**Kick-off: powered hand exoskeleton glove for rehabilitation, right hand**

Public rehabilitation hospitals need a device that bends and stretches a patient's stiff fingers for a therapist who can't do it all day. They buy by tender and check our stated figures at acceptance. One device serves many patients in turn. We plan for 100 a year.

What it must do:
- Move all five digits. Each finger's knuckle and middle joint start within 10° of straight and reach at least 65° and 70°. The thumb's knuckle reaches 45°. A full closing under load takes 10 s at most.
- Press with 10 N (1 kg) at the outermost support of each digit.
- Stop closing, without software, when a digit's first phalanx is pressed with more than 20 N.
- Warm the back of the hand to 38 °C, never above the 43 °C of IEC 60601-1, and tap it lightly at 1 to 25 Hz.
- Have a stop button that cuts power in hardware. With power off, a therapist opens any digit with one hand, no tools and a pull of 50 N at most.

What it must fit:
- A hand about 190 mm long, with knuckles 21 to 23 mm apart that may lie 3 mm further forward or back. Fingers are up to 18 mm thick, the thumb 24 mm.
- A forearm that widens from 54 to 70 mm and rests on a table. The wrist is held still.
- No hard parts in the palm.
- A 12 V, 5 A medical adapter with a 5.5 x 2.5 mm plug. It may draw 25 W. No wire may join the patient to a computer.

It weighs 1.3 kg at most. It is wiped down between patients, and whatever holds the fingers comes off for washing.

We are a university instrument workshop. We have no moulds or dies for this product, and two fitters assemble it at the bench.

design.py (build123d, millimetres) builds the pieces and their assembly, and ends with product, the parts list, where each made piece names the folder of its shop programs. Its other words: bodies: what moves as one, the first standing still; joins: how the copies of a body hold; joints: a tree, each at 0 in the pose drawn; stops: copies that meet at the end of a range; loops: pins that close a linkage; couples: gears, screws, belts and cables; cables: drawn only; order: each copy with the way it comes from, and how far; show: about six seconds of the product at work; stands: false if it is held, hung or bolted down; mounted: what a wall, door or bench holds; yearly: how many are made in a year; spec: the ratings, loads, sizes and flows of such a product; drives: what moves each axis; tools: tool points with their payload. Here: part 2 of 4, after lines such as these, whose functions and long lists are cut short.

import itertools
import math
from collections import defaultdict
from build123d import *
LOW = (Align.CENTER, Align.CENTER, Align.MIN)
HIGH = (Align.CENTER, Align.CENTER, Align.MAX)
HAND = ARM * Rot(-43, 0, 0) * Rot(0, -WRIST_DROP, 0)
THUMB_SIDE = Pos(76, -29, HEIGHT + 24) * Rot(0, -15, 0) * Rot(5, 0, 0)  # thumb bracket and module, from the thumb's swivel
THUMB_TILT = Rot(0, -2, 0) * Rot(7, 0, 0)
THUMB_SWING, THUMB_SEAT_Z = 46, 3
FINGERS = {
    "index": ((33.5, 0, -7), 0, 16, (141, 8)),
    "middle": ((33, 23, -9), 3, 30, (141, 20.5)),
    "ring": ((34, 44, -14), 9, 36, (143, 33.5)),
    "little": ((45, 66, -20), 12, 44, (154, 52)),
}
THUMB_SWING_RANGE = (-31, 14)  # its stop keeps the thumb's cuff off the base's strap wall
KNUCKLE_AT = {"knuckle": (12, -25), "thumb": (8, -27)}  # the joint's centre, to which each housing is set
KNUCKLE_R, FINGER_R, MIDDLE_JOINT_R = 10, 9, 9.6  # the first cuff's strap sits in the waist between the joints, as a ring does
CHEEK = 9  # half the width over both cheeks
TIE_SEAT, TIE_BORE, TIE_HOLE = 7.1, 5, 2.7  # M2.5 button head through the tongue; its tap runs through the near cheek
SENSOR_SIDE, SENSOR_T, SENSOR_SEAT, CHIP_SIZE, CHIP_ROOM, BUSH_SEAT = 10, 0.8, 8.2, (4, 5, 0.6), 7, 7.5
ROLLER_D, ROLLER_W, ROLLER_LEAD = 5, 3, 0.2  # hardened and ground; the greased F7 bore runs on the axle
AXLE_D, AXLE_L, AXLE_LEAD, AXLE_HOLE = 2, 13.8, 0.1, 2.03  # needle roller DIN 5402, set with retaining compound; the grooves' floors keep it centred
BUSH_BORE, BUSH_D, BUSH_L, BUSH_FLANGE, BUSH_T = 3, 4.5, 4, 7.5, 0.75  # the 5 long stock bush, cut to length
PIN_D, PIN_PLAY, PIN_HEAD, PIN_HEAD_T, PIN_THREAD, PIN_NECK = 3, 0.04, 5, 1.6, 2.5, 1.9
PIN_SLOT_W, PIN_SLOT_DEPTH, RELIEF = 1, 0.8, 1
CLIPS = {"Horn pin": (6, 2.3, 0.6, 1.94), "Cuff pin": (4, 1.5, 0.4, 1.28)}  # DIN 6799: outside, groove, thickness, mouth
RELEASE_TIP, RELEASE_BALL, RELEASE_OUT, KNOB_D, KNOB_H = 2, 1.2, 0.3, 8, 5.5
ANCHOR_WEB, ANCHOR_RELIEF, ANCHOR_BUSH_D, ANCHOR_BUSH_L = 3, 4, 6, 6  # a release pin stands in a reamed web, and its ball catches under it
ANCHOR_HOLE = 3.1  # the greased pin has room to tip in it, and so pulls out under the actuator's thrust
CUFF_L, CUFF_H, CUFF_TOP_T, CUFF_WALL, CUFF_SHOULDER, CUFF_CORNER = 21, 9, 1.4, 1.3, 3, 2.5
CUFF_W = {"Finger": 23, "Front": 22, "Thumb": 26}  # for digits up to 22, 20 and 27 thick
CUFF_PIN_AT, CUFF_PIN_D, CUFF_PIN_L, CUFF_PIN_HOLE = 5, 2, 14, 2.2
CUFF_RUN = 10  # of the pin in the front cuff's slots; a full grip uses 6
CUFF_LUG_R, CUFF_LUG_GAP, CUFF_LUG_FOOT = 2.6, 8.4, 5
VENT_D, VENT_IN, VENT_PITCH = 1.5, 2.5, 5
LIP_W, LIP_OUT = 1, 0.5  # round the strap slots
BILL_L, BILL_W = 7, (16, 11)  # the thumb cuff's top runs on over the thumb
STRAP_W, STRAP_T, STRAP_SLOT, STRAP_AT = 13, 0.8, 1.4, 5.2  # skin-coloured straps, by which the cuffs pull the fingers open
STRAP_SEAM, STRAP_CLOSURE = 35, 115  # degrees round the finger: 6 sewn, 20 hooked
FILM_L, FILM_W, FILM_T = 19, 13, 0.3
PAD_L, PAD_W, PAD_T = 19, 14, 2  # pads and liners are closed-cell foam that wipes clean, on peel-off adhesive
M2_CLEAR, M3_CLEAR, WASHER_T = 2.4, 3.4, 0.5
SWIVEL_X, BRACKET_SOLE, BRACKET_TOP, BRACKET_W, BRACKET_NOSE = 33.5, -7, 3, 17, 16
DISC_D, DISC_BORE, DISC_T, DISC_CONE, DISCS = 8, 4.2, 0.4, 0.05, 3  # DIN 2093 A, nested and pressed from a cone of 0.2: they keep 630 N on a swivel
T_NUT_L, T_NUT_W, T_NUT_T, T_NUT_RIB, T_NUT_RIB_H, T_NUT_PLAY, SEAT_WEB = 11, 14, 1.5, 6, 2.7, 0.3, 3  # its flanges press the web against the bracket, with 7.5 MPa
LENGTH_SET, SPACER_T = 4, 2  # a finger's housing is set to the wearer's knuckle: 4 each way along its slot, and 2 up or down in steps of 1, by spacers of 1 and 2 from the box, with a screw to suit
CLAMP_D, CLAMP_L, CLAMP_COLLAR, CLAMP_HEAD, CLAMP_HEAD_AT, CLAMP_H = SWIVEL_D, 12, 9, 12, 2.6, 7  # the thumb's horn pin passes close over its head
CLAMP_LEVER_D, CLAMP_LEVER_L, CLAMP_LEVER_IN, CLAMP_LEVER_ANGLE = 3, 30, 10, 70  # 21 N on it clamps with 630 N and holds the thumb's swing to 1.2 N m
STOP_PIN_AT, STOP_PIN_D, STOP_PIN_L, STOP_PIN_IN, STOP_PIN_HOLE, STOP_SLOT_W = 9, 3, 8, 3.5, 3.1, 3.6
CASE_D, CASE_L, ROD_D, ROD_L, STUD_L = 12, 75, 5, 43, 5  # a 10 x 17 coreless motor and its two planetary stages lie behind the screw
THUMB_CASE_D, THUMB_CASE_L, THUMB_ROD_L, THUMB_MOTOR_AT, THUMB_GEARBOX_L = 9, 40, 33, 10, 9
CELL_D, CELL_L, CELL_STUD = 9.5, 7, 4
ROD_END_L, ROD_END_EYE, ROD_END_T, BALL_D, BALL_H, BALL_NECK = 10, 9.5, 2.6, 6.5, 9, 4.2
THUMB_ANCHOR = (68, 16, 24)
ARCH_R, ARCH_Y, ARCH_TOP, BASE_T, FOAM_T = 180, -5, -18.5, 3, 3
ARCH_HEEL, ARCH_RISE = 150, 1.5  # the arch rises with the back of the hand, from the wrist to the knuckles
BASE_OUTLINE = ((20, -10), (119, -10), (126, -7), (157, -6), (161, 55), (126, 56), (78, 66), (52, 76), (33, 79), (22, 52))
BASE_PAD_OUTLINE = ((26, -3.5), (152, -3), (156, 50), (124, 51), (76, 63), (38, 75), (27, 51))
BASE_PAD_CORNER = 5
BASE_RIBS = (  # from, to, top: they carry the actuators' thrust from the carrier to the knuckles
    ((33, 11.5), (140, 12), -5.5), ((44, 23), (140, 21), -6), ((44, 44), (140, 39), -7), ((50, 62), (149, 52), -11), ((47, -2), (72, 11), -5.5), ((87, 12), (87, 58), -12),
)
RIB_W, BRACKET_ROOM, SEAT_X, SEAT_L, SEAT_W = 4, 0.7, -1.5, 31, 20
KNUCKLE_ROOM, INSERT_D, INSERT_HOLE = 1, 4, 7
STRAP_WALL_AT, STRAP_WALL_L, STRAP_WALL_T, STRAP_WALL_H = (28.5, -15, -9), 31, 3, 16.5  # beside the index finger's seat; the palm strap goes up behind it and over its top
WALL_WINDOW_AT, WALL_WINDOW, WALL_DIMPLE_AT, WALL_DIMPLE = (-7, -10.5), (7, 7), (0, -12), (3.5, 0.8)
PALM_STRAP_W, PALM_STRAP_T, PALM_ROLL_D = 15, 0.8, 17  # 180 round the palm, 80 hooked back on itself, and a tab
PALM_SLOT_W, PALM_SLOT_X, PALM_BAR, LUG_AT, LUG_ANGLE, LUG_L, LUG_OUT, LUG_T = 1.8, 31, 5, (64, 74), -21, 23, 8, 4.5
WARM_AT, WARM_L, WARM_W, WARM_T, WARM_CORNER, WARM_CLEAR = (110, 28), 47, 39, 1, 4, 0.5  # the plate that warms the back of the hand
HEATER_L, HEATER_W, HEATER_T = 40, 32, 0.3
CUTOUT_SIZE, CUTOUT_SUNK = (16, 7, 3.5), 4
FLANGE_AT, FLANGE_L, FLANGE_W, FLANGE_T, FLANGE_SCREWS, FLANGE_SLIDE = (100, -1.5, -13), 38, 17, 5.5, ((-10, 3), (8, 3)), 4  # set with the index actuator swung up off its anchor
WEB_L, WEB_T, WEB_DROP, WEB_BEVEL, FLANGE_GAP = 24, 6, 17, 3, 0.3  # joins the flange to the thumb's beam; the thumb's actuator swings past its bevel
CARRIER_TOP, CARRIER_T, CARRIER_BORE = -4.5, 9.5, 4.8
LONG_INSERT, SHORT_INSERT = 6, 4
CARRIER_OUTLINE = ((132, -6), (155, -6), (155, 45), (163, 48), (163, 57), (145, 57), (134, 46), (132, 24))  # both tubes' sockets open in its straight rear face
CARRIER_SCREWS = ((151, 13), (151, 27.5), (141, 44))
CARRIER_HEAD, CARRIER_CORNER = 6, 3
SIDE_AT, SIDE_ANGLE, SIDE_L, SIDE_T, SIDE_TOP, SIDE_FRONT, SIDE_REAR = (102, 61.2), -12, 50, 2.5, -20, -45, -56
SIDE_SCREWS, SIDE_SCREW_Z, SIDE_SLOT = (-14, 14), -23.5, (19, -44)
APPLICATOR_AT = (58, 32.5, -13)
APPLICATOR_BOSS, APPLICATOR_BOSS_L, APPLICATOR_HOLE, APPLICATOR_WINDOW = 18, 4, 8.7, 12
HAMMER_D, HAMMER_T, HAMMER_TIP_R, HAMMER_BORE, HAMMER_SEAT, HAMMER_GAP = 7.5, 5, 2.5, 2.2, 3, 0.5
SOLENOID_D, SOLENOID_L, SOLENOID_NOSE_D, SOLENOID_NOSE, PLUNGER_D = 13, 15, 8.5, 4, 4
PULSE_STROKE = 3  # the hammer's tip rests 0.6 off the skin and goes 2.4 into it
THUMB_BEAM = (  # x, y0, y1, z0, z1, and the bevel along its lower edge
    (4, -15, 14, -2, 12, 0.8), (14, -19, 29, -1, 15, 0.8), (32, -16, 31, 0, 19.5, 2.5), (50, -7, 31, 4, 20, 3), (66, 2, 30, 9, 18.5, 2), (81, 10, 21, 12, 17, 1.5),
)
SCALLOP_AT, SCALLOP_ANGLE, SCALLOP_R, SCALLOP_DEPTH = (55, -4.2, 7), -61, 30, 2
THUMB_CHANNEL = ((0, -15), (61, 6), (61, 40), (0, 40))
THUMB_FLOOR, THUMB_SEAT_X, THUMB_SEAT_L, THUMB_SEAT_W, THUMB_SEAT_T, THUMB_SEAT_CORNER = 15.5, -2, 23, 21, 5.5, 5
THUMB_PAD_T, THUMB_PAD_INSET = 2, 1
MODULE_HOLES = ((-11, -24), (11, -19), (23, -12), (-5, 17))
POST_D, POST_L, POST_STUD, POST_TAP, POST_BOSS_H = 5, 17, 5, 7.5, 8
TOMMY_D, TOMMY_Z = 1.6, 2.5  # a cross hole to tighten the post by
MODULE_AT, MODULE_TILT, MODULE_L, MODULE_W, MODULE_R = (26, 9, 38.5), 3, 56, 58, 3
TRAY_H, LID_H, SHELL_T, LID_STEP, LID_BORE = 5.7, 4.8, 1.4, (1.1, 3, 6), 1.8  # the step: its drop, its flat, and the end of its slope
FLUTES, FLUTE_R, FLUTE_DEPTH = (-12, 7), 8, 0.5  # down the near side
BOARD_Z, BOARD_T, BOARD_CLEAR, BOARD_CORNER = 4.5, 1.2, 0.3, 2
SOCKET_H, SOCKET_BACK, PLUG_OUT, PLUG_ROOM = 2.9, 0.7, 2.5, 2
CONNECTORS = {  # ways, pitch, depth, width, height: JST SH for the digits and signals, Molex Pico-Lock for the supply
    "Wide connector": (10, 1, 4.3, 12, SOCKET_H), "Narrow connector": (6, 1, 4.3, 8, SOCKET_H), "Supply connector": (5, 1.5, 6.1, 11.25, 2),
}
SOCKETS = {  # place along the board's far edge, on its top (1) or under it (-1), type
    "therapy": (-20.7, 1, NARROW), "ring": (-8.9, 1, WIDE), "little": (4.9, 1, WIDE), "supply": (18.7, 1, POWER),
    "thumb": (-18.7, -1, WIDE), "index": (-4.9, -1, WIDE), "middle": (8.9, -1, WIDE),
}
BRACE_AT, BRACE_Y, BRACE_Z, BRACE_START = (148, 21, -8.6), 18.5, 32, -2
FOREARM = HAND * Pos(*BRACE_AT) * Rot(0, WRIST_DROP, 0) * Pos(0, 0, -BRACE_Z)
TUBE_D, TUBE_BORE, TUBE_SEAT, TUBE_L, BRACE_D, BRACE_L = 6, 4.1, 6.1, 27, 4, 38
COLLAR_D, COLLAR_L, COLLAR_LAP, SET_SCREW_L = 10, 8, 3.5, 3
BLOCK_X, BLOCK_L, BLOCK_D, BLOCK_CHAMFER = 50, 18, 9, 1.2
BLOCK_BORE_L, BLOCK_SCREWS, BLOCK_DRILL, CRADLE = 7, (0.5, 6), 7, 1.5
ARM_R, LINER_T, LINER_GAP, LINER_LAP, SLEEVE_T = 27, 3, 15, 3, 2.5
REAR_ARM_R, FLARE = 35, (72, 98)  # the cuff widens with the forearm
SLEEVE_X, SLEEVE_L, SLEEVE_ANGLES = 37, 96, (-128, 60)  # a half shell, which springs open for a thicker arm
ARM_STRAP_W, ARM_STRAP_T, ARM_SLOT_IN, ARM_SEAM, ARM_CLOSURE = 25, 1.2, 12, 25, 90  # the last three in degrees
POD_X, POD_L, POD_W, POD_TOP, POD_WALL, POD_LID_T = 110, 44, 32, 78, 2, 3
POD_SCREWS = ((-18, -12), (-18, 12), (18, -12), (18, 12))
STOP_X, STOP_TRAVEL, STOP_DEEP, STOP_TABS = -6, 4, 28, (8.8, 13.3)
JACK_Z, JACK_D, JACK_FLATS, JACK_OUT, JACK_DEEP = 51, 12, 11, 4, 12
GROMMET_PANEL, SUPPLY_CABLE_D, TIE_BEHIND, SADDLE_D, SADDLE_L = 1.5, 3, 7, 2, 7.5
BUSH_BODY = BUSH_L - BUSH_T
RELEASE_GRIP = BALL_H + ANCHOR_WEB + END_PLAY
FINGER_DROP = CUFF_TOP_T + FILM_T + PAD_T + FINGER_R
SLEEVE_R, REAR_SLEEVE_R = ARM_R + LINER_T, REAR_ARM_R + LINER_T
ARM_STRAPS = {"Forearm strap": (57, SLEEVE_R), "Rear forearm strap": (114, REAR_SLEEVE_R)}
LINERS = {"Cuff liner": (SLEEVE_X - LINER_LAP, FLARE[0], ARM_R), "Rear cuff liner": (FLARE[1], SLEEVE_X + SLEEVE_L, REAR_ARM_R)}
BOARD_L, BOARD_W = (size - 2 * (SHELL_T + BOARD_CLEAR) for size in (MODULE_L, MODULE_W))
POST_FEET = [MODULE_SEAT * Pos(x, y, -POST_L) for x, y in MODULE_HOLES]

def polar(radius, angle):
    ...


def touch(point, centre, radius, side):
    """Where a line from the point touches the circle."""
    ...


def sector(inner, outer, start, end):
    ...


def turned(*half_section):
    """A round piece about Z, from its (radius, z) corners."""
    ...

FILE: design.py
def digit_cuff(kind):
    """An open saddle with two lugs for its pin, and a strap slot in each flange. The front cuff's lugs are slotted along the finger, so that its pin pushes and pulls only across it."""
    half, run, bill = CUFF_W[kind] / 2, CUFF_RUN / 2 * (kind == "Front"), BILL_L * (kind == "Thumb")
    inner, pin_at, foot = half - CUFF_WALL, Vector(run, CUFF_PIN_AT), Vector(run + CUFF_LUG_FOOT, 0)
    side = [(half - CUFF_SHOULDER, 0), (half, -CUFF_SHOULDER), (half, -CUFF_H), (inner, -CUFF_H), (inner, -3 * CUFF_TOP_T), (inner - 2 * CUFF_TOP_T, -CUFF_TOP_T)]
    flank = touch(foot, pin_at, CUFF_LUG_R, 1)
    with BuildSketch() as lug:
        Polygon(foot, flank, (-flank.X, flank.Y), -foot, align=None)
        with Locations((0, CUFF_PIN_AT)):
            for width, mode in ((2 * CUFF_LUG_R, Mode.ADD), (CUFF_PIN_HOLE, Mode.SUBTRACT)):
                if run:
                    SlotCenterToCenter(2 * run, width, mode=mode)
                else:
                    Circle(width / 2, mode=mode)
    with BuildPart() as saddle:
        with BuildSketch(Plane.ZY):
            Polygon(*side, *[(-z, y) for z, y in side[::-1]], align=None)
        extrude(amount=CUFF_L / 2, both=True)
        chamfer(saddle.edges().filter_by(Axis.Z).group_by(Axis.Y)[0].group_by(Axis.X)[0], CUFF_CORNER)
        for z in (CUFF_LUG_GAP / 2, -CUFF_PIN_L / 2):
            extrude(Plane.XY.offset(z) * lug.sketch, (CUFF_PIN_L - CUFF_LUG_GAP) / 2, dir=(0, 0, 1))
        with BuildSketch(Plane.XY.offset(half), Plane.XY.offset(-half - LIP_OUT)), Locations((0, -STRAP_AT - STRAP_SLOT / 2)):
            RectangleRounded(STRAP_W + STRAP_SLOT + 2 * LIP_W, STRAP_SLOT + LIP_W, LIP_OUT, align=(Align.CENTER, Align.MIN))
            Rectangle(STRAP_W + STRAP_SLOT, STRAP_SLOT / 2, align=(Align.CENTER, Align.MIN), mode=Mode.SUBTRACT)
        extrude(amount=LIP_OUT)
        with BuildSketch(), Locations((0, -STRAP_AT)):
            SlotCenterToCenter(STRAP_W, STRAP_SLOT)
        extrude(amount=2 * half, both=True, mode=Mode.SUBTRACT)
        if bill:
            with BuildSketch(Plane.XZ) as plan:
                edge = [(-CUFF_L / 2, BILL_W[0] / 2), (-CUFF_L / 2 - bill, BILL_W[1] / 2)]
                Polygon(*edge, *[(x, -z) for x, z in edge[::-1]], align=None)
                fillet(plan.vertices().group_by(Axis.X)[0], CUFF_CORNER)
            extrude(amount=CUFF_TOP_T)
        with Locations(Location((VENT_IN - CUFF_L / 2 - bill, 0, 0), (-90, 0, 0))), GridLocations(0, VENT_PITCH, 1, 2):
            Hole(VENT_D / 2, CUFF_TOP_T)
    return saddle.part


def make_finger_cuff():
    return digit_cuff("Finger")


def make_front_cuff():
    return digit_cuff("Front")


def make_thumb_cuff():
    return digit_cuff("Thumb")


def make_cuff_pad():
    with BuildPart() as pad:
        with BuildSketch():
            RectangleRounded(PAD_L, PAD_W, 2)
        extrude(amount=PAD_T)
    return pad.part


def cuff_strap(kind):
    """Hook-and-loop tape. Each end goes round the bar under a slot and lies back on the tape: one is sewn there, the other hooks on under the finger."""
    out, inner, bar_top = CUFF_W[kind] / 2, CUFF_W[kind] / 2 - CUFF_WALL, -STRAP_AT - STRAP_SLOT / 2
    first, second = FINGER_R + STRAP_T, FINGER_R + 2 * STRAP_T
    layers = sector(FINGER_R, first, 180, 360), sector(first, second, 180, 180 + STRAP_SEAM), sector(first, second, 360 - STRAP_CLOSURE, 360)
    loop = (inner - STRAP_T, bar_top + STRAP_T), (inner - STRAP_T, -CUFF_H), (FINGER_R, -FINGER_DROP), (second, -FINGER_DROP), (out + STRAP_T, -CUFF_H), (out + STRAP_T, bar_top + STRAP_T)
    with BuildPart() as strap:
        with BuildSketch(Plane.ZY):
            Polygon(*loop, align=None)
            with Locations((inner, -CUFF_H)):
                Rectangle(CUFF_WALL, CUFF_H + bar_top, align=Align.MIN, mode=Mode.SUBTRACT)
            mirror(about=Plane.YZ)
            with Locations((0, -FINGER_DROP)):
                add(layers)
        extrude(amount=STRAP_W / 2, both=True)
    return strap.part


# ================================================================ Base, thumb bracket, module, forearm cuff

def swivel_place(name):
    """A finger's knuckle bracket on the base."""
    at, spread = FINGERS[name][:2]
    return Pos(*at) * Rot(0, 0, -spread)


SIDE_VIEW = Pos(-SWIVEL_X, 0, -BRACKET_SOLE) * Rot(90, 0, 0)  # a digit's, from its swivel
THUMB_SEAT = THUMB_TILT * Pos(0, 0, THUMB_SEAT_Z) * Rot(0, 0, THUMB_SWING)
THUMB_NUT = THUMB_SEAT * Rot(0, 0, sum(THUMB_SWING_RANGE) / 2)
ARCH = Pos(ARCH_HEEL, 0, ARCH_TOP) * Rot(0, ARCH_RISE, 0) * Pos(-ARCH_HEEL, 0, -ARCH_TOP)
SIDE = Pos(*SIDE_AT) * Rot(0, 0, SIDE_ANGLE)
THUMB_IN_HAND = HAND.inverse() * THUMB_SIDE


def pad_angle(y):
    """The pad's plan is its flat blank: how far round the arch a place on it comes to lie, in radians."""
    return (y - ARCH_Y) / (ARCH_R - FOAM_T / 2)


def under_arch(x, y):
    """A place on the pad's face against the skin, z toward the base."""
    return Pos(x, ARCH_Y, ARCH_TOP - ARCH_R) * Rot(-math.degrees(pad_angle(y)), 0, 0) * Pos(0, 0, ARCH_R - FOAM_T)


WARM = ARCH * under_arch(*WARM_AT)
CUTOUT_SEAT = WARM * Pos(0, 0, WARM_T + HEATER_T)
LUG = ARCH * under_arch(*LUG_AT) * Rot(0, 0, LUG_ANGLE) * Pos(0, 0, FOAM_T)  # for the palm strap; y points off the base's edge
LUG_SLOT = LUG_OUT - PALM_BAR - PALM_SLOT_W / 2
SOLENOID_CUTOUT = Pos(*APPLICATOR_AT) * Pos(SOLENOID_D / 2, 0, CUTOUT_SIZE[0] / 2 - CUTOUT_SUNK) * Rot(0, 90, 0)  # it stands in a pocket of the boss, against the coil


def arch(radius):
    """A cylinder that lies along the hand, concentric with the base's underside."""
    return Solid.make_cylinder(radius, 200, Plane((0, ARCH_Y, ARCH_TOP - ARCH_R), x_dir=(0, 0, -1), z_dir=(1, 0, 0)))


def rounded_plan(corners, radius):
    with BuildSketch() as plan:
        Polygon(*corners, align=None)
        fillet(plan.vertices(), radius)
    return plan.sketch


def stop_slot(start, end):
    """The arc in which a bracket's stop pin swings."""
    with BuildSketch() as slot:
        SlotArc(Edge.make_circle(STOP_PIN_AT, start_angle=180 + start + 0.7, end_angle=180 + end - 0.7), STOP_SLOT_W)
    return slot.sketch


def make_hand_base():
    plan, carrier = rounded_plan(BASE_OUTLINE, 4), rounded_plan(CARRIER_OUTLINE, CARRIER_CORNER)
    plinth, carrier_room, deep = plan & carrier, offset(carrier, 0.4), 40
    seats, wall = [Plane(swivel_place(name)).offset(-SPACER_T) for name in FINGERS], Plane(STRAP_WALL_AT, x_dir=(1, 0, 0), z_dir=(0, -1, 0))
    with BuildPart() as base:
        extrude(plan, -2 * deep, dir=(0, 0, 1))
        add(ARCH * arch(ARCH_R + BASE_T), mode=Mode.INTERSECT)
        for start, end, top in BASE_RIBS:
            with BuildSketch(Plane.XY.offset(top)):
                SlotCenterPoint((Vector(start) + Vector(end)) / 2, end, RIB_W)
            extrude(amount=-deep)
        extrude(Plane.XY.offset(CARRIER_TOP - CARRIER_T) * carrier_room, CARRIER_T, dir=(0, 0, 1), mode=Mode.SUBTRACT)
        with BuildSketch(*seats), Locations((SEAT_X, 0)):  # a seat for each knuckle bracket, and room over it
            RectangleRounded(SEAT_L, SEAT_W, 4)
        extrude(amount=-deep)
        with BuildSketch(*seats):
            SlotCenterToCenter(2 * LENGTH_SET, BRACKET_W + 2 * BRACKET_ROOM)
        extrude(amount=deep, mode=Mode.SUBTRACT)
        extrude(Plane.XY.offset(CARRIER_TOP - CARRIER_T) * plinth, deep, dir=(0, 0, -1))
        with Locations(FLANGE_AT):
            Box(FLANGE_L + FLANGE_SLIDE, FLANGE_W - 1, deep, align=HIGH)
        with Locations(SIDE * Pos(0, 0, SIDE_TOP)):
            Box(SIDE_L - 8, 7, deep, align=(Align.CENTER, Align.MAX, Align.MAX))
        with BuildSketch(Plane(APPLICATOR_AT)), Locations((APPLICATOR_BOSS_L / 2, 0)):
            SlotCenterToCenter(APPLICATOR_BOSS_L, APPLICATOR_BOSS)
        extrude(amount=-deep)
        with BuildSketch(wall):
            Rectangle(STRAP_WALL_L, STRAP_WALL_H, align=(Align.CENTER, Align.MAX))
        extrude(amount=-2 * STRAP_WALL_T - PALM_SLOT_W)
        add(ARCH * arch(ARCH_R), mode=Mode.SUBTRACT)
        with BuildSketch(wall) as apron:
            Rectangle(STRAP_WALL_L, STRAP_WALL_H, align=(Align.CENTER, Align.MAX))
            fillet(apron.vertices().group_by(Axis.Y)[0], 4)
        extrude(amount=-STRAP_WALL_T)
        with BuildSketch(Plane.XY.offset(STRAP_WALL_AT[2])), Locations((PALM_SLOT_X, STRAP_WALL_AT[1] + STRAP_WALL_T + PALM_SLOT_W / 2)):
            SlotCenterToCenter(PALM_STRAP_W, PALM_SLOT_W)
        extrude(amount=-deep, mode=Mode.SUBTRACT)
        with Locations(*[swivel_place(name) * SIDE_VIEW * Pos(*KNUCKLE_AT["knuckle"]) for name in FINGERS]):  # room for the wearer's knuckles
            Sphere(KNUCKLE_R + KNUCKLE_ROOM, mode=Mode.SUBTRACT)
        with Locations(wall):
            with Locations(WALL_WINDOW_AT):
                Box(*WALL_WINDOW, STRAP_WALL_T, align=HIGH, mode=Mode.SUBTRACT)
            with Locations(WALL_DIMPLE_AT):
                Hole(WALL_DIMPLE[0] / 2, WALL_DIMPLE[1])
        with BuildSketch(Plane(WARM).offset(WARM_T)):  # a frame holds the warm plate, with air behind its heater
            RectangleRounded(WARM_L, WARM_W, WARM_CORNER)
            Rectangle(HEATER_L + 2 * WARM_CLEAR, HEATER_W + 2 * WARM_CLEAR, mode=Mode.SUBTRACT)
        extrude(amount=FOAM_T - WARM_T / 2)
        with BuildSketch(Plane(LUG)):
            RectangleRounded(LUG_L, 2 * LUG_OUT, 2)
        extrude(amount=LUG_T)
        with BuildSketch(Plane(LUG)), Locations((0, LUG_SLOT)):
            SlotCenterToCenter(PALM_STRAP_W, PALM_SLOT_W)
        extrude(amount=2 * LUG_T, both=True, mode=Mode.SUBTRACT)
        with Locations(CUTOUT_SEAT):
            Box(CUTOUT_SIZE[0] + 5, CUTOUT_SIZE[1] + 0.6, 4 * BASE_T, mode=Mode.SUBTRACT)
        with Locations(APPLICATOR_AT):
            Hole(APPLICATOR_HOLE / 2, deep)
        with Locations(SOLENOID_CUTOUT * Pos(0, 0, CUTOUT_SIZE[2] / 2)):
            Box(CUTOUT_SIZE[0], CUTOUT_SIZE[1] + 0.2, CUTOUT_SIZE[2] + 0.2, mode=Mode.SUBTRACT)
        with BuildSketch(*seats), Locations((LENGTH_SET + T_NUT_L / 2 + T_NUT_PLAY, 0)):  # a slot for the T-nut's rib; its sides stop the spread
            Rectangle(2 * (LENGTH_SET + T_NUT_PLAY) + STOP_PIN_AT + (T_NUT_L + STOP_PIN_D) / 2, T_NUT_RIB + T_NUT_PLAY, align=(Align.MAX, Align.CENTER))
        extrude(amount=-deep, mode=Mode.SUBTRACT)
        with BuildSketch(*[seat.offset(-SEAT_WEB) for seat in seats]):
            Rectangle(T_NUT_L + 2 * (LENGTH_SET + T_NUT_PLAY), T_NUT_W + 2 * T_NUT_PLAY)
        extrude(amount=-deep, mode=Mode.SUBTRACT)
        with Locations(brace_socket(-1), brace_socket(1)):
            Cylinder(TUBE_D / 2 + 0.4, TUBE_L, align=LOW, mode=Mode.SUBTRACT)
        with Locations(*[place for place, _ in base_inserts()]):
            Cylinder(INSERT_D / 2, INSERT_HOLE, align=HIGH, mode=Mode.SUBTRACT)
        with Locations(*[(x, y, CARRIER_TOP) for x, y in CARRIER_SCREWS]):  # these go right through, and the pad covers them
            Hole(INSERT_D / 2, deep)
    return base.part


def base_inserts():
    """Place and length of each M3 insert in the base: carrier, thumb bracket, side plate."""
    return ([(Pos(x, y, CARRIER_TOP - CARRIER_T), length) for (x, y), length in zip(CARRIER_SCREWS, (SHORT_INSERT, LONG_INSERT, LONG_INSERT))]
            + [(Pos(*FLANGE_AT) * Pos(x, y), SHORT_INSERT) for x, y in FLANGE_SCREWS] + [(SIDE * Pos(x, 0, SIDE_SCREW_Z) * Rot(-90, 0, 0), SHORT_INSERT) for x in SIDE_SCREWS])


def warm_outline(margin=0):
    with BuildSketch() as outline:
        RectangleRounded(WARM_L + 2 * margin, WARM_W + 2 * margin, WARM_CORNER + margin)
    return outline.sketch


def make_warm_plate():
    outline = warm_outline()
    with BuildPart() as plate:
        extrude(outline, WARM_T)
    return plate.part


def make_base_pad():
    def fan(corners, radius):
        """Cut square in the flat, its edges point at the arch's axis."""
        plans = [Plane.XY.offset(ARCH_TOP - ARCH_R + height) * rounded_plan([(x, ARCH_Y + height * math.tan(pad_angle(y))) for x, y in corners], radius) for height in (ARCH_R - 25, ARCH_R + 5)]
        return loft(plans, ruled=True)

    blank = fan(BASE_PAD_OUTLINE, BASE_PAD_CORNER)
    window = fan([(WARM_AT[0] + x * (WARM_L / 2 + WARM_CLEAR), WARM_AT[1] + y * (WARM_W / 2 + WARM_CLEAR)) for x, y in ((-1, -1), (1, -1), (1, 1), (-1, 1))], WARM_CORNER + WARM_CLEAR)
    with BuildPart() as pad:
        add(blank)
        add(arch(ARCH_R), mode=Mode.INTERSECT)
        for room in (arch(ARCH_R - FOAM_T), window):
            add(room, mode=Mode.SUBTRACT)
        with Locations(under_arch(*APPLICATOR_AT[:2])):
            Cylinder(APPLICATOR_WINDOW / 2, 3 * FOAM_T, mode=Mode.SUBTRACT)
    return pad.part


def make_palm_strap():
    """Sewn round the lug's bar. In use it crosses the palm, comes up between index finger and thumb, goes over the base's wall there and hooks back on itself."""
    with BuildPart() as strap:
        with BuildSketch(Plane.YZ):
            with Locations((LUG_OUT - PALM_BAR, LUG_T + PALM_STRAP_T / 2 + PALM_ROLL_D / 2)):
                Circle(PALM_ROLL_D / 2)
            with Locations((LUG_OUT - PALM_BAR / 2, LUG_T / 2)):
                Rectangle(PALM_BAR + 2 * PALM_STRAP_T, LUG_T + 2 * PALM_STRAP_T)
                Rectangle(PALM_BAR, LUG_T, mode=Mode.SUBTRACT)
        extrude(amount=PALM_STRAP_W / 2, both=True)
    return strap.part


def brace_socket(side):
    """The inner end of a wrist tube's socket in the carrier, with z along the tube."""
    return HAND.inverse() * FOREARM * Pos(BRACE_START, side * BRACE_Y, BRACE_Z) * Rot(0, 90, 0)


def anchor_holes(name):
    """One for each length at which a finger's housing is set."""
    x, y = FINGERS[name][3]
    return [(x + step, y) for step in (-LENGTH_SET, 0, LENGTH_SET)]


def make_actuator_carrier():
    plan = rounded_plan(CARRIER_OUTLINE, CARRIER_CORNER)
    with BuildPart() as carrier:
        extrude(Plane.XY.offset(CARRIER_TOP) * plan, CARRIER_T, dir=(0, 0, -1))
        with Locations(*[(x, y, CARRIER_TOP) for name in FINGERS for x, y in anchor_holes(name)]):
            Hole(ANCHOR_HOLE / 2, CARRIER_T)
        with BuildSketch(Plane.XY.offset(CARRIER_TOP - ANCHOR_WEB)), Locations(*[finger[3] for finger in FINGERS.values()]):
            SlotCenterToCenter(2 * LENGTH_SET, ANCHOR_RELIEF)
        extrude(amount=-CARRIER_T, mode=Mode.SUBTRACT)
        with Locations(*[(x, y, CARRIER_TOP) for x, y in CARRIER_SCREWS]):
            CounterBoreHole(M3_CLEAR / 2, CARRIER_HEAD / 2, CARRIER_BORE, CARRIER_T)
        with Locations(brace_socket(-1), brace_socket(1)):
            Cylinder(TUBE_SEAT / 2, TUBE_L, align=LOW, mode=Mode.SUBTRACT)
    return carrier.part


def make_side_plate():
    half = SIDE_L / 2
    plan = rounded_plan(((-half, SIDE_TOP), (-half, SIDE_FRONT), (half - 3, SIDE_REAR), (half, SIDE_TOP)), 4)
    with BuildPart() as plate:
        extrude(Plane.XZ * plan, SIDE_T, dir=(0, 1, 0))
        with BuildSketch(Plane.XZ):
            with Locations(*[(x, SIDE_SCREW_Z) for x in SIDE_SCREWS]):
                Circle(1.7)
            with Locations(SIDE_SLOT):
                SlotOverall(12, 2.5, rotation=85)
        extrude(amount=-SIDE_T, mode=Mode.SUBTRACT)
    return plate.part


def make_pulse_hammer():
    """It taps the skin through the pad, and keeps the coil's heat and metal off it. The plunger bottoms in it, so that the blow does not pass through glue."""
    with BuildPart() as hammer:
        Cylinder(HAMMER_D / 2, HAMMER_T, align=HIGH)
        fillet(hammer.edges().group_by(Axis.Z)[0], HAMMER_TIP_R)
        Hole(HAMMER_BORE / 2, HAMMER_SEAT)
    return hammer.part


def clamp_section():
    r, neck, collar, head = CLAMP_D / 2, CLAMP_D / 2 - 0.5, CLAMP_COLLAR / 2, CLAMP_HEAD / 2
    return [(0, -CLAMP_L), (neck, -CLAMP_L), (r, 0.5 - CLAMP_L), (r, -1.5), (neck, -1.5), (neck, 0), (collar, 0), (collar, CLAMP_HEAD_AT), (head - 0.4, CLAMP_HEAD_AT), (head, CLAMP_HEAD_AT + 0.4),
            (head, CLAMP_H - 0.4), (head - 0.4, CLAMP_H), (0, CLAMP_H)]


CLAMP_LEVER = Pos(CLAMP_HEAD / 2 - CLAMP_LEVER_IN, 0, (CLAMP_HEAD_AT + CLAMP_H) / 2) * Rot(0, 90, 0)


def make_clamp_screw():
    """It locks the thumb's swing. Its lever stands out toward the index finger, where a fingertip reaches it."""
    blank = turned(*clamp_section())
    with BuildPart() as screw:
        add(blank)
        with Locations(CLAMP_LEVER):
            Cylinder(CLAMP_LEVER_D / 2, 2 * CLAMP_HEAD, mode=Mode.SUBTRACT)
    return screw.part


def thumb_seat_outline(inset=0):
    with BuildSketch() as outline, Locations((THUMB_SEAT_X, 0)):
        RectangleRounded(THUMB_SEAT_L - 2 * inset, THUMB_SEAT_W - 2 * inset, THUMB_SEAT_CORNER - inset)
    return outline.sketch


def make_thumb_pad():
    outline = thumb_seat_outline(THUMB_PAD_INSET)
    with BuildPart() as pad:
        extrude(outline, THUMB_PAD_T)
    return pad.part


def make_thumb_bracket():
    sections = []
    for x, y0, y1, z0, z1, bevel in THUMB_BEAM:
        with BuildSketch(Plane.YZ.offset(x)) as section:
            with BuildLine():
                FilletPolyline((y0 + bevel, z0), (y1, z0), (y1, z1), (y0, z1), (y0, z0 + bevel), radius=1.5)
                Line((y0, z0 + bevel), (y0 + bevel, z0))
            make_face()
        sections.append(section.sketch)
    hand, slot, channel = THUMB_IN_HAND.inverse(), stop_slot(*THUMB_SWING_RANGE), rounded_plan(THUMB_CHANNEL, 3)
    flange, plan = hand * Pos(*FLANGE_AT), thumb_seat_outline()
    with BuildPart() as angle:
        with Locations((0, -FLANGE_GAP / 2)):
            Box(FLANGE_L, FLANGE_W + FLANGE_GAP, FLANGE_T, align=LOW)
        with Locations((-FLANGE_L / 2, -FLANGE_W / 2 - FLANGE_GAP, FLANGE_T)):
            Box(WEB_L, WEB_T, FLANGE_T + WEB_DROP, align=(Align.MIN, Align.MAX, Align.MAX))
        chamfer(angle.edges().filter_by(Axis.Z).group_by(Axis.Y)[0].sort_by(Axis.X)[-1], WEB_BEVEL)
    with BuildPart() as seat:
        extrude(plan, -THUMB_SEAT_T)
        fillet(seat.edges().group_by(Axis.Z)[0], THUMB_PAD_INSET)
    with BuildPart() as bracket:
        loft(sections, ruled=True)
        with Locations(Vector(SCALLOP_AT) + polar(SCALLOP_R - SCALLOP_DEPTH, SCALLOP_ANGLE)):
            Sphere(SCALLOP_R, mode=Mode.SUBTRACT)
        extrude(Plane.XY.offset(THUMB_FLOOR) * channel, THUMB_FLOOR, dir=(0, 0, 1), mode=Mode.SUBTRACT)
        with Locations(*POST_FEET):
            Cylinder(POST_D / 2 + 1.5, POST_BOSS_H, align=HIGH)
        with Locations(flange):
            with Locations((0, -FLANGE_W / 2 - FLANGE_GAP, 0)):  # room for the base's edge, and for the hand under it
                Box(4 * FLANGE_L, 40, 40, align=(Align.CENTER, Align.MIN, Align.MAX), mode=Mode.SUBTRACT)
            add(angle.part)
        with BuildSketch(Plane(THUMB_SEAT)):  # room for the knuckle bracket to swing, and its seat
            Circle(CHEEK + 1)
            with Locations(*[Rot(0, 0, turn) for turn in THUMB_SWING_RANGE]):
                Rectangle(30, 2 * CHEEK + 1.5, align=(Align.MAX, Align.CENTER))
        extrude(amount=40, mode=Mode.SUBTRACT)
        with Locations(THUMB_NUT):
            add(seat.part)
        with Locations(thumb_anchor_seat()):
            Cylinder(ANCHOR_BUSH_D / 2 + 2, ANCHOR_BUSH_L + 1.5, align=HIGH)
        with Locations(flange * Pos(FLANGE_L, 0, 0)):
            Box(FLANGE_L, FLANGE_W + 4, 2 * FLANGE_T, align=LOW, mode=Mode.SUBTRACT)
        with BuildSketch(Plane(flange)), Locations(*FLANGE_SCREWS):
            SlotCenterToCenter(FLANGE_SLIDE, M3_CLEAR)
        extrude(amount=FLANGE_T, mode=Mode.SUBTRACT)
        with BuildSketch(Plane(flange).offset(FLANGE_T)), Locations(*FLANGE_SCREWS):
            SlotCenterToCenter(FLANGE_SLIDE, 7.6)
        extrude(amount=20, mode=Mode.SUBTRACT)
        extrude(Plane(THUMB_SEAT) * slot, -THUMB_SEAT_T, dir=Plane(THUMB_SEAT).z_dir, mode=Mode.SUBTRACT)
        with Locations(THUMB_NUT):
            Box(T_NUT_L + T_NUT_PLAY, T_NUT_RIB + T_NUT_PLAY, SEAT_WEB, align=HIGH, mode=Mode.SUBTRACT)
            with Locations((0, 0, -SEAT_WEB)):
                Box(T_NUT_L + T_NUT_PLAY, T_NUT_W + 2 * T_NUT_PLAY, THUMB_SEAT_T, align=HIGH, mode=Mode.SUBTRACT)
        with Locations(thumb_anchor_seat()):
            Cylinder(ANCHOR_BUSH_D / 2 + 0.05, ANCHOR_BUSH_L, align=HIGH, mode=Mode.SUBTRACT)
        with Locations(*POST_FEET):
            Cylinder(INSERT_D / 2, POST_STUD + 0.8, align=HIGH, mode=Mode.SUBTRACT)
            Cylinder(POST_D / 2 + 0.5, POST_L, align=LOW, mode=Mode.SUBTRACT)
    return bracket.part


def thumb_anchor_seat():
    return Pos(*THUMB_ANCHOR) * THUMB_TILT * Pos(0, 0, -BALL_H / 2)


def anchor_bush_section():
    r, bore, relief = ANCHOR_BUSH_D / 2, ANCHOR_HOLE / 2, ANCHOR_RELIEF / 2
    return [(relief, -ANCHOR_BUSH_L), (r - 0.3, -ANCHOR_BUSH_L), (r, 0.3 - ANCHOR_BUSH_L), (r, 0), (bore, 0), (bore, -ANCHOR_WEB), (relief, -ANCHOR_WEB)]


def make_anchor_bush():
    return turned(*anchor_bush_section())


def post_section():
    r = POST_D / 2
    return [(0, -POST_STUD), (1.2, -POST_STUD), (1.5, 0.3 - POST_STUD), (1.5, -RELIEF), (1.15, -RELIEF), (1.15, 0), (r, 0), (r, POST_L - 0.3), (r - 0.3, POST_L),
            (1.25, POST_L), (1.25, POST_L - POST_TAP), (0, POST_L - POST_TAP)]


def make_module_post():
    blank = turned(*post_section())
    with BuildPart() as post:
        add(blank)
        with Locations(Location((0, 0, TOMMY_Z), (0, 90, 0))):
            Hole(TOMMY_D / 2, POST_D)
    return post.part


def socket_place(name):
    """The middle of a socket's mouth, on the board's face; +x points out of the module."""
    along, face, _ = SOCKETS[name]
    return Pos(along, BOARD_W / 2 - SOCKET_BACK, BOARD_T * (face > 0)) * Rot(0, 0, 90) * Rot(0 if face > 0 else 180, 0, 0)


def socket_windows(face):
    """Notches for the sockets, open to the seam between tray and lid. Before their mouths the shell is cut away, so that each plug can be pinched."""
    with BuildPart() as windows:
        for name, (_, side, kind) in SOCKETS.items():
            with Locations(Pos(0, 0, BOARD_Z) * socket_place(name)):
                with Locations((-SOCKET_BACK, 0, 0)):
                    Box(5, CONNECTORS[kind][3] + PLUG_ROOM, 2 * (TRAY_H + LID_H), align=(Align.MIN, Align.CENTER, Align.CENTER))
                if side == face:
                    with Locations((0, 0, SOCKET_H + 0.2)):
                        Box(10, CONNECTORS[kind][3] + 0.6, SOCKET_H + 2 * BOARD_T, align=HIGH)
    return windows.part


def module_flutes():
    with BuildPart() as flutes, Locations(*[(x, FLUTE_DEPTH - FLUTE_R - MODULE_W / 2) for x in FLUTES]):
        Cylinder(FLUTE_R, TRAY_H + LID_H, align=LOW)
    return flutes.part


def make_module_tray():
    windows = socket_windows(-1) + module_flutes()
    with BuildPart() as tray:
        with BuildSketch():
            RectangleRounded(MODULE_L, MODULE_W, MODULE_R)
        extrude(amount=TRAY_H)
        for inset, z in ((SHELL_T, BOARD_Z), (SHELL_T + 1.2, SHELL_T)):  # the board lies on a ledge
            with BuildSketch(Plane.XY.offset(z)):
                RectangleRounded(MODULE_L - 2 * inset, MODULE_W - 2 * inset, MODULE_R - SHELL_T)
            extrude(amount=TRAY_H, mode=Mode.SUBTRACT)
        with Locations(*MODULE_HOLES):
            Cylinder(3, BOARD_Z, align=LOW)
            Hole(1.45, TRAY_H)
        add(windows, mode=Mode.SUBTRACT)
    return tray.part

def make_module_lid():
    windows, (drop, flat, run) = socket_windows(1) + module_flutes(), LID_STEP
    top = TRAY_H + LID_H
    with BuildPart() as lid:
        with BuildSketch(Plane.XY.offset(TRAY_H)):
            RectangleRounded(MODULE_L, MODULE_W, MODULE_R)
        extrude(amount=LID_H)
        with BuildSketch(Plane.XZ):  # the ends step down
            for way in (1, -1):
                Polygon(*[(way * (MODULE_L / 2 - x), top - z) for x, z in ((flat, drop), (0, drop), (0, 0), (run, 0))], align=None)
        extrude(amount=MODULE_W, both=True, mode=Mode.SUBTRACT)
        with BuildSketch(Plane.XY.offset(TRAY_H)):
            RectangleRounded(MODULE_L - 2 * SHELL_T, MODULE_W - 2 * SHELL_T, MODULE_R - SHELL_T)
        extrude(amount=LID_H - SHELL_T - drop, mode=Mode.SUBTRACT)
        with Locations((0, 0, TRAY_H)):
            Box(MODULE_L - 2 * run, MODULE_W - 2 * SHELL_T, LID_H - SHELL_T, align=LOW, mode=Mode.SUBTRACT)
        with Locations(*[(x, y, top - 0.5) for x, y in MODULE_HOLES]):
            Cylinder(3.4, LID_H - 0.5, align=HIGH)
        with Locations(*[(x, y, top) for x, y in MODULE_HOLES]):
            CounterBoreHole(1.45, 2.6, LID_BORE, LID_H)
        add(windows, mode=Mode.SUBTRACT)
    return lid.part


def make_control_board():
    with BuildPart() as board:
        with BuildSketch():
            RectangleRounded(BOARD_L, BOARD_W, BOARD_CORNER)
            with Locations(*MODULE_HOLES):
                Circle(TIE_HOLE / 2, mode=Mode.SUBTRACT)
        extrude(amount=BOARD_T)
    return board.part


def tube_section():
    r, bore = TUBE_D / 2, TUBE_BORE / 2
    return [(bore, 0), (r - 0.3, 0), (r, 0.3), (r, TUBE_L - 0.3), (r - 0.3, TUBE_L), (bore, TUBE_L)]


def make_wrist_tube():
    return turned(*tube_section())


def brace_section():
    r = BRACE_D / 2
    return [(0, 0), (r - 0.4, 0), (r, 0.4), (r, BRACE_L - 0.4), (r - 0.4, BRACE_L), (0, BRACE_L)]


def make_wrist_rod():
    return turned(*brace_section())


def collar_section():
    r, seat, bore = COLLAR_D / 2, TUBE_SEAT / 2, TUBE_BORE / 2
    return [(seat, 0), (r - 1.2, 0), (r, 1.2), (r, COLLAR_L - 0.6), (r - 0.6, COLLAR_L), (bore, COLLAR_L), (bore, COLLAR_LAP), (seat, COLLAR_LAP)]


COLLAR_SCREW = (COLLAR_LAP + COLLAR_L) / 2 - 0.2


def make_brace_collar():
    blank = turned(*collar_section())
    with BuildPart() as collar:
        add(blank)
        with Locations(Location((0, 0, COLLAR_SCREW), (0, -90, 0))):
            Cylinder(1.5, COLLAR_D, align=LOW, mode=Mode.SUBTRACT)  # M3 set screw
    return collar.part


BRACE_R, BRACE_ANGLE = math.hypot(BRACE_Y, BRACE_Z), math.degrees(math.atan2(BRACE_Y, BRACE_Z))
BRACE_END = BLOCK_X - BLOCK_L / 2 + BLOCK_BORE_L


def round_arm(angle, x=0, radius=0):
    """A place on the forearm, z outward; the angle runs from its back toward the little finger."""
    return Rot(-angle, 0, 0) * Pos(x, 0, radius)


def arm_band(inner, outer, start, end):
    """A sector round the forearm, in its cross-section."""
    return Plane.YZ * sector(inner, outer, 90 - end, 90 - start)


def block_section():
    r, bore, end = BLOCK_D / 2, TUBE_BORE / 2, BLOCK_L / 2
    return [(0, BLOCK_BORE_L - end), (bore, BLOCK_BORE_L - end), (bore, -end), (r - BLOCK_CHAMFER, -end), (r, BLOCK_CHAMFER - end), (r, end - BLOCK_CHAMFER), (r - BLOCK_CHAMFER, end), (0, end)]


def make_rod_block():
    """It lies in a cradle of the cuff, on its +x side."""
    blank = turned(*block_section())
    with BuildPart() as block:
        add(blank)
        with Locations(*[Location((BLOCK_D / 2, 0, z), (0, 90, 0)) for z in BLOCK_SCREWS]):
            Cylinder(1, BLOCK_DRILL, align=HIGH, mode=Mode.SUBTRACT)  # M2
    return block.part


def block_place(side):
    return round_arm(side * BRACE_ANGLE, BLOCK_X, BRACE_R) * Rot(0, 90, 0)


def make_forearm_cuff():
    start, end = SLEEVE_ANGLES
    inside = [(SLEEVE_X, SLEEVE_R), (FLARE[0], SLEEVE_R), (FLARE[1], REAR_SLEEVE_R), (SLEEVE_X + SLEEVE_L, REAR_SLEEVE_R)]
    bore = Rot(0, 90, 0) * turned((0, SLEEVE_X), *[(r, x) for x, r in inside], (0, SLEEVE_X + SLEEVE_L))
    beds = [Pos(x, 0) * arm_band(r - 1, r + ARM_STRAP_T, *span) for x, r in ARM_STRAPS.values() for span in ((start - 1, start + ARM_SLOT_IN), (end - ARM_SLOT_IN, end + 1))]
    with BuildPart() as cuff:
        with BuildSketch(Plane(round_arm(end) * Rot(90, 0, 0))):
            Polygon(*inside, *[(x, r + SLEEVE_T) for x, r in inside[::-1]], align=None)
        revolve(axis=Axis.X, revolution_arc=end - start)
        fillet([e for e in cuff.edges().filter_by(GeomType.LINE) if abs(e.length - SLEEVE_T) < 0.01], 4)
        with Locations(*[round_arm(side * BRACE_ANGLE, BLOCK_X, BRACE_R - BLOCK_D / 2 + CRADLE) for side in (1, -1)]):
            Box(BLOCK_L, BLOCK_D, SLEEVE_T + CRADLE, align=HIGH)
        with Locations(block_place(1), block_place(-1)):
            Cylinder(BLOCK_D / 2, BLOCK_L, mode=Mode.SUBTRACT)
        with BuildSketch(Plane.XY.offset(POD_TOP)), Locations((POD_X, 0)):  # the pod for stop button and supply socket
            RectangleRounded(POD_L - 2, POD_W, 5)
        extrude(amount=SLEEVE_R - 6 - POD_TOP)
        with BuildSketch(Plane.XY.offset(POD_TOP)), Locations((POD_X, 0)):
            RectangleRounded(POD_L - 2 - 2 * POD_WALL, POD_W - 2 * POD_WALL, 3)
            with Locations(*POD_SCREWS):
                Circle(3, mode=Mode.SUBTRACT)
        extrude(amount=REAR_SLEEVE_R + SLEEVE_T - 0.5 - POD_TOP, mode=Mode.SUBTRACT)
        add(bore, mode=Mode.SUBTRACT)
        with Locations(*[(POD_X + x, y, POD_TOP) for x, y in POD_SCREWS]):
            Hole(0.88, 8)
        with BuildSketch(Plane(jack_place())):  # its flats keep the socket from turning
            Circle(JACK_D / 2 + 0.2)
            Rectangle(2 * JACK_D, JACK_FLATS + 0.3, mode=Mode.INTERSECT)
        extrude(amount=-POD_WALL - 0.5, mode=Mode.SUBTRACT)
        with Locations(pod_exit()):
            Hole(3, POD_WALL + 0.5)
            with Locations((0, 0, -GROMMET_PANEL)):  # the wall is thinned to the grommet's groove
                Cylinder(5.2, POD_WALL - GROMMET_PANEL, align=HIGH, mode=Mode.SUBTRACT)
            with Locations((-(SUPPLY_CABLE_D + SADDLE_D) / 2, 0, -TIE_BEHIND)):  # the supply cable is tied to this saddle
                Cylinder(SADDLE_D / 2, SADDLE_L)
                with Locations(*[(0, 0, end * (SADDLE_L - SADDLE_D) / 2) for end in (1, -1)]):
                    Box(4.5, SADDLE_D, SADDLE_D, align=(Align.MAX, Align.CENTER, Align.CENTER))
        with Locations(*[round_arm(angle, *band) for angle in (start + ARM_SLOT_IN, end - ARM_SLOT_IN) for band in ARM_STRAPS.values()]):
            Box(ARM_STRAP_W + 1.5, ARM_STRAP_T + 1, 3 * SLEEVE_T, mode=Mode.SUBTRACT)
        for bed in beds:  # under the bars the straps lie flush with the bore
            extrude(bed, (ARM_STRAP_W + 1.5) / 2, dir=(1, 0, 0), both=True, mode=Mode.SUBTRACT)
        with Locations(*block_screws()):
            CounterSinkHole(M2_CLEAR / 2, 2.25, SLEEVE_T + CRADLE, 90)
            Cylinder(2.25, 1, align=LOW, mode=Mode.SUBTRACT)
    return cuff.part


def block_screws():
    return [round_arm(side * BRACE_ANGLE, BLOCK_X + x, SLEEVE_R + 0.1) * Rot(180, 0, 0) for side in (-1, 1) for x in BLOCK_SCREWS]


def jack_place():
    return Pos(POD_X + POD_L / 2 - 1, 0, JACK_Z) * Rot(0, 90, 0)


def pod_exit():
    return Pos(POD_X - POD_L / 2 + 1, 0, REAR_SLEEVE_R + 8) * Rot(0, -90, 0)


def make_pod_lid():
    with BuildPart() as lid:
        with BuildSketch():
            RectangleRounded(POD_L - 2, POD_W, 5)
            with Locations((STOP_X, 0)):
                Circle(8.1, mode=Mode.SUBTRACT)  # 16 mm panel hole
            with Locations(*POD_SCREWS):
                Circle(1.3, mode=Mode.SUBTRACT)
        extrude(amount=POD_LID_T)
    return lid.part


LINER_ANGLES = (SLEEVE_ANGLES[1] + LINER_GAP - 330, SLEEVE_ANGLES[1] + 30)


def liner(name):
    start, end, radius = LINERS[name]
    band = arm_band(radius, radius + LINER_T, *LINER_ANGLES)
    with BuildPart() as strip:
        extrude(Pos(start, 0, 0) * band, end - start, dir=(1, 0, 0))
    return strip.part


def make_cuff_liner():
    return liner("Cuff liner")


def make_rear_cuff_liner():
    return liner("Rear cuff liner")


def forearm_strap(radius):
    """Hook-and-loop tape under the padded arm. Each end goes round a bar of the cuff and lies back on the tape: one is sewn there, the other hooks on."""
    step, first, outside = math.degrees(ARM_STRAP_T / radius), radius + ARM_STRAP_T, radius + SLEEVE_T
    start, end = SLEEVE_ANGLES[1], SLEEVE_ANGLES[0] + 360
    bands = [arm_band(radius, first, start - ARM_SLOT_IN, end + ARM_SLOT_IN)]
    for edge, inward, lap in ((start, 1, ARM_CLOSURE), (end, -1, ARM_SEAM)):
        for inner, outer, *span in ((radius, outside + ARM_STRAP_T, -ARM_SLOT_IN - step / 2, step / 2 - ARM_SLOT_IN), (outside, outside + ARM_STRAP_T, -ARM_SLOT_IN, 0),
                                    (first, outside + ARM_STRAP_T, 0, step), (first, first + ARM_STRAP_T, 0, lap)):
            bands.append(arm_band(inner, outer, *sorted(edge + inward * angle for angle in span)))
    with BuildPart() as strap:
        for band in bands:
            extrude(band, ARM_STRAP_W / 2, dir=(1, 0, 0), both=True)
    return strap.part


# ================================================================ Bought parts

def hex_socket(blank, top, across, depth):
    with BuildPart() as screw:
        add(blank)
        with BuildSketch(Plane.XY.offset(top)):
            RegularPolygon(across / 2, 6, major_radius=False)
        extrude(amount=-depth, mode=Mode.SUBTRACT)
    return screw.part


def shank(d, length):
    return [(0, -length), (0.4 * d, -length), (d / 2, 0.12 * d - length)]


def button_screw(d, length):
    head, high = {2.5: (4.7, 1.4), 3: (5.7, 1.65)}[d]
    return hex_socket(turned(*shank(d, length), (d / 2, 0), (head / 2, 0), (head / 2, 0.25), (0.42 * head, 0.55 * high), (0.22 * head, high), (0, high)), high, 0.62 * d, 0.6 * high)


def cap_screw(d, length):
    head, key = {3: (5.5, 2.5), 4: (7, 3)}[d]
    return hex_socket(turned(*shank(d, length), (d / 2, 0), (head / 2, 0), (head / 2, d - 0.3), (head / 2 - 0.3, d), (0, d)), d, key, 0.55 * d)


def countersunk_screw(length):
    return hex_socket(turned(*shank(2, length), (1, -1.24), (2.24, 0), (0, 0)), 0, 1.3, 0.8)


def make_lid_screw():
    blank = turned((0, -9.5), (0.2, -9.5), (1.1, -7.7), (1.1, 0), (2.1, 0), (2.1, 1), (1.4, 1.8), (0, 1.8))
    with BuildPart() as screw:
        add(blank)
        with Locations((0, 0, 1.8)):
            for turn in (0, 90):
                Box(2.2, 0.5, 2, rotation=(0, 0, turn), mode=Mode.SUBTRACT)
    return screw.part


def make_set_screw():
    return hex_socket(turned(*shank(3, SET_SCREW_L), (1.5, 0), (0, 0)), 0, 1.5, 1.5)


def make_disc_spring():
    return turned((DISC_D / 2, 0), (DISC_D / 2, DISC_T), (DISC_BORE / 2, DISC_T + DISC_CONE), (DISC_BORE / 2, DISC_CONE))


def ring(bore, outside, z0, z1):
    return turned((bore / 2, z0), (outside / 2, z0), (outside / 2, z1), (bore / 2, z1))


def pin(d, length, lead=0.3):
    return turned((0, 0), (0.4 * d, 0), (d / 2, lead), (d / 2, length - lead), (0.4 * d, length), (0, length))


def make_roller_bearing():
    a, b, lead = AXLE_D / 2, ROLLER_D / 2, ROLLER_LEAD
    face = [(a, lead / 2), (a + lead / 2, 0), (b - lead, 0), (b, lead)]
    return turned(*face, *[(r, ROLLER_W - z) for r, z in face[::-1]])


def make_release_pin():
    """Its knob's shoulder is at z = 0; a sprung ball keeps it in its anchor."""
    r, end, knob = (PIN_D - PIN_PLAY) / 2, -RELEASE_GRIP - RELEASE_TIP, KNOB_D / 2
    blank = turned((0, end), (r - 0.5, end), (r, end + 0.5), (r, 0), (PIN_HEAD / 2, 0), (PIN_HEAD / 2, KNOB_H / 2), (knob, KNOB_H / 2 + 1), (knob, KNOB_H), (0, KNOB_H))
    with BuildPart() as release:
        add(blank)
        fillet(release.edges().group_by(Axis.Z)[-1], 1.5)
        with Locations((0, PIN_D / 2 + RELEASE_OUT - RELEASE_BALL / 2, -RELEASE_GRIP - RELEASE_BALL / 2)):
            Sphere(RELEASE_BALL / 2)
    return release.part


def make_flanged_bush():
    return turned((BUSH_BORE / 2, -BUSH_BODY), (BUSH_D / 2 - 0.2, -BUSH_BODY), (BUSH_D / 2, 0.4 - BUSH_BODY), (BUSH_D / 2, 0), (BUSH_FLANGE / 2, 0), (BUSH_FLANGE / 2, BUSH_T), (BUSH_BORE / 2, BUSH_T))


def pin_clip(name):
    outside, groove, thickness, mouth = CLIPS[name]
    with BuildPart() as clip:
        with BuildSketch():
            Circle(outside / 2)
            Circle(groove / 2, mode=Mode.SUBTRACT)
            Rectangle(outside, mouth, align=(Align.MIN, Align.CENTER), mode=Mode.SUBTRACT)
        extrude(amount=thickness)
    return clip.part


def make_angle_sensor():
    with BuildPart() as sensor:
        with BuildSketch():
            RectangleRounded(SENSOR_SIDE, SENSOR_SIDE, 2)
        extrude(amount=SENSOR_T)
        Box(*CHIP_SIZE, align=HIGH)  # toward the magnet
    return sensor.part


def make_force_film():
    with BuildPart() as film:
        with BuildSketch():
            RectangleRounded(FILM_L, FILM_W, 2)
        extrude(amount=FILM_T)
    return film.part


def make_rod_end():
    """Ball at the origin, shank along -x."""
    with BuildPart() as eye:
        Cylinder(ROD_END_EYE / 2, ROD_END_T)
        with Locations(Location((-ROD_END_L, 0, 0), (0, 90, 0))):
            Cylinder(2.6, ROD_END_L - ROD_END_EYE / 2 - 0.6, align=LOW)
            with Locations((0, 0, ROD_END_L - ROD_END_EYE / 2 - 0.6)):
                Cone(2.6, ROD_END_T / 2 - 0.1, 1.2, align=LOW)
            Cylinder(1.5, CELL_STUD + 0.5, align=LOW, mode=Mode.SUBTRACT)
        Sphere(BALL_D / 2 + 0.02, mode=Mode.SUBTRACT)
    return eye.part


def make_rod_end_ball():
    with BuildPart() as ball:
        Sphere(BALL_D / 2)
        Cylinder(BALL_NECK / 2, BALL_H)
        Hole(1.53, BALL_H)
    return ball.part


def make_load_cell():
    r, a, b = CELL_D / 2, CELL_STUD, CELL_L
    return turned((0, -a), (1.5, -a), (1.5, 0), (r - 0.4, 0), (r, 0.4), (r, b - 0.4), (r - 0.4, b), (1.5, b), (1.5, b + a), (0, b + a))


def case_section(d, length, rod):
    r, bore = d / 2, ROD_D / 2 + 0.05
    seam = lambda z: [(r, z - 0.3), (r - 0.3, z), (r, z + 0.3)]
    return [(1.5, 0), (r - 0.6, 0), (r, 0.6), *seam(7), *seam(length - rod + 3), *seam(length - 4), (r, length - 1), (r - 1, length), (bore, length),
            (bore, length - rod + 1), (0, length - rod + 1), (0, CELL_STUD + 0.8), (1.5, CELL_STUD + 0.8)]


def make_finger_actuator_case():
    """Along +z from its rear face."""
    return turned(*case_section(CASE_D, CASE_L, ROD_L))


def make_thumb_actuator_case():
    """The short type: its motor lies beside the tube, in front of a spur gear box."""
    r, bore = THUMB_CASE_D / 2, ROD_D / 2 + 0.05
    with BuildPart() as case:
        with BuildSketch(), Locations((0, THUMB_MOTOR_AT / 2)):
            SlotCenterToCenter(THUMB_MOTOR_AT, THUMB_CASE_D + 1.5, rotation=90)
        extrude(amount=THUMB_GEARBOX_L)
        Cylinder(r, THUMB_CASE_L, align=LOW)
        with Locations((0, THUMB_MOTOR_AT, 0)):
            Cylinder(5, THUMB_CASE_L - 12, align=LOW)
        chamfer(case.edges().group_by(Axis.Z)[-1], 0.8)
        with Locations((0, 0, THUMB_CASE_L)):
            Hole(bore, THUMB_ROD_L + 1)
        Cylinder(1.5, CELL_STUD + 0.8, align=LOW, mode=Mode.SUBTRACT)
    return case.part


def actuator_rod(length):
    """Its shoulder at z = 0, its M3 stud above."""
    return turned((0, -length), (ROD_D / 2, -length), (ROD_D / 2, 0), (1.5, 0), (1.5, STUD_L - 0.3), (1.2, STUD_L), (0, STUD_L))


def make_solenoid():
    r, nose = SOLENOID_D / 2, SOLENOID_NOSE_D / 2
    return turned((1.1, -SOLENOID_NOSE), (nose, -SOLENOID_NOSE), (nose, 0), (r, 0), (r, SOLENOID_L - 0.5), (r - 0.5, SOLENOID_L), (PLUNGER_D / 2 + 0.05, SOLENOID_L), (PLUNGER_D / 2 + 0.05, 2), (1.1, 2))


def make_solenoid_plunger():
    tip, top = -SOLENOID_NOSE - HAMMER_GAP - HAMMER_SEAT, SOLENOID_L + PULSE_STROKE
    return turned((0, tip), (1, tip), (1, 2 + PULSE_STROKE), (PLUNGER_D / 2, 2 + PULSE_STROKE), (PLUNGER_D / 2, top), (3.5, top), (3.5, top + 0.8), (0, top + 0.8))


def make_film_heater():
    with BuildPart() as heater:
        Box(HEATER_L, HEATER_W, HEATER_T, align=LOW)
    return heater.part


def make_thermal_cutout():
    with BuildPart() as cutout:
        Box(*CUTOUT_SIZE, align=LOW)
        fillet(cutout.edges().filter_by(Axis.X).group_by(Axis.Z)[-1], 1.2)
    return cutout.part


def connector(kind):
    """A side-entry socket with its keyed plug; the mouth is at x = 0."""
    ways, pitch, depth, width, height = CONNECTORS[kind]
    with BuildPart() as pair:
        Box(depth, width, height, align=(Align.MAX, Align.CENTER, Align.MIN))
        with Locations((0, 0, height / 2)):
            Box(PLUG_OUT, width - 1, height - 0.4, align=(Align.MIN, Align.CENTER, Align.CENTER))
        with Locations((PLUG_OUT, 0, height / 2)), GridLocations(0, pitch, 1, ways):
            Box(1, 0.6 * pitch, 1, mode=Mode.SUBTRACT)
    return pair.part


def make_stop_button():
    """For a 16 mm panel hole."""
    return turned((0, -9.5), (8, -9.5), (8, 0), (10, 0), (10, 4), (9, 5), (6.7, 5), (6.7, -STOP_TRAVEL / 2), (0, -STOP_TRAVEL / 2))


def make_stop_button_head():
    blank = turned((0, 4.2), (6.55, 4.2), (6.55, 13), (15, 13), (15, 27), (0, 27))
    with BuildPart() as head:
        add(blank)
        fillet(head.edges().group_by(Axis.Z)[-1], 7)
    return head.part


def make_button_nut():
    """It bears at z = -2."""
    with BuildPart() as ring_nut, Locations((0, 0, -4)):
        Cylinder(10, 4)
        with PolarLocations(10, 12):
            Cylinder(1, 4, mode=Mode.SUBTRACT)
        Hole(8, 4)
    return ring_nut.part


def make_stop_contacts():
    """Two NC blocks with solder tabs, on the coupling that locks on the button's end."""
    with BuildPart() as contacts:
        with BuildSketch(Plane.XY.offset(-9.5)):
            RectangleRounded(20, 20, 2)
        extrude(amount=-6)
        with Locations((0, 0, -STOP_DEEP)):
            with GridLocations(STOP_TABS[0], 0, 2, 1):
                Box(8.5, 17.8, STOP_DEEP - 15.5, align=LOW)
            with GridLocations(*STOP_TABS, 2, 2):
                Box(2.8, 0.5, 6, align=HIGH)
    return contacts.part


def make_supply_socket():
    """For a 5.5 x 2.5 barrel plug. Its M12 neck has two flats and goes through the wall from inside, so that the nut is outside."""
    r, back, floor = JACK_D / 2, 3 - JACK_DEEP, JACK_OUT - 10
    blank = turned((0, back), (r - 0.5, back), (r - 0.5, -POD_WALL - 1.5), (r + 1, -POD_WALL - 1.5), (r + 1, -POD_WALL), (r, -POD_WALL), (r, JACK_OUT), (3.15, JACK_OUT),
                   (3.15, floor), (1.2, floor), (1.2, JACK_OUT - 1), (0, JACK_OUT - 1))
    with BuildPart() as socket:
        add(blank)
        with Locations((0, 0, -POD_WALL)), GridLocations(0, JACK_FLATS + 2, 1, 2):
            Box(JACK_D, 2, POD_WALL + JACK_OUT, align=LOW, mode=Mode.SUBTRACT)
        with Locations((0, 0, back)), GridLocations(0, 5, 1, 2):
            Box(2.2, 0.4, 3, align=HIGH)
    return socket.part


def nut(d, flats, height):
    with BuildPart() as part:
        with BuildSketch():
            RegularPolygon(flats / 2, 6, major_radius=False)
            Circle(d / 2, mode=Mode.SUBTRACT)
        extrude(amount=height)
    return part.part
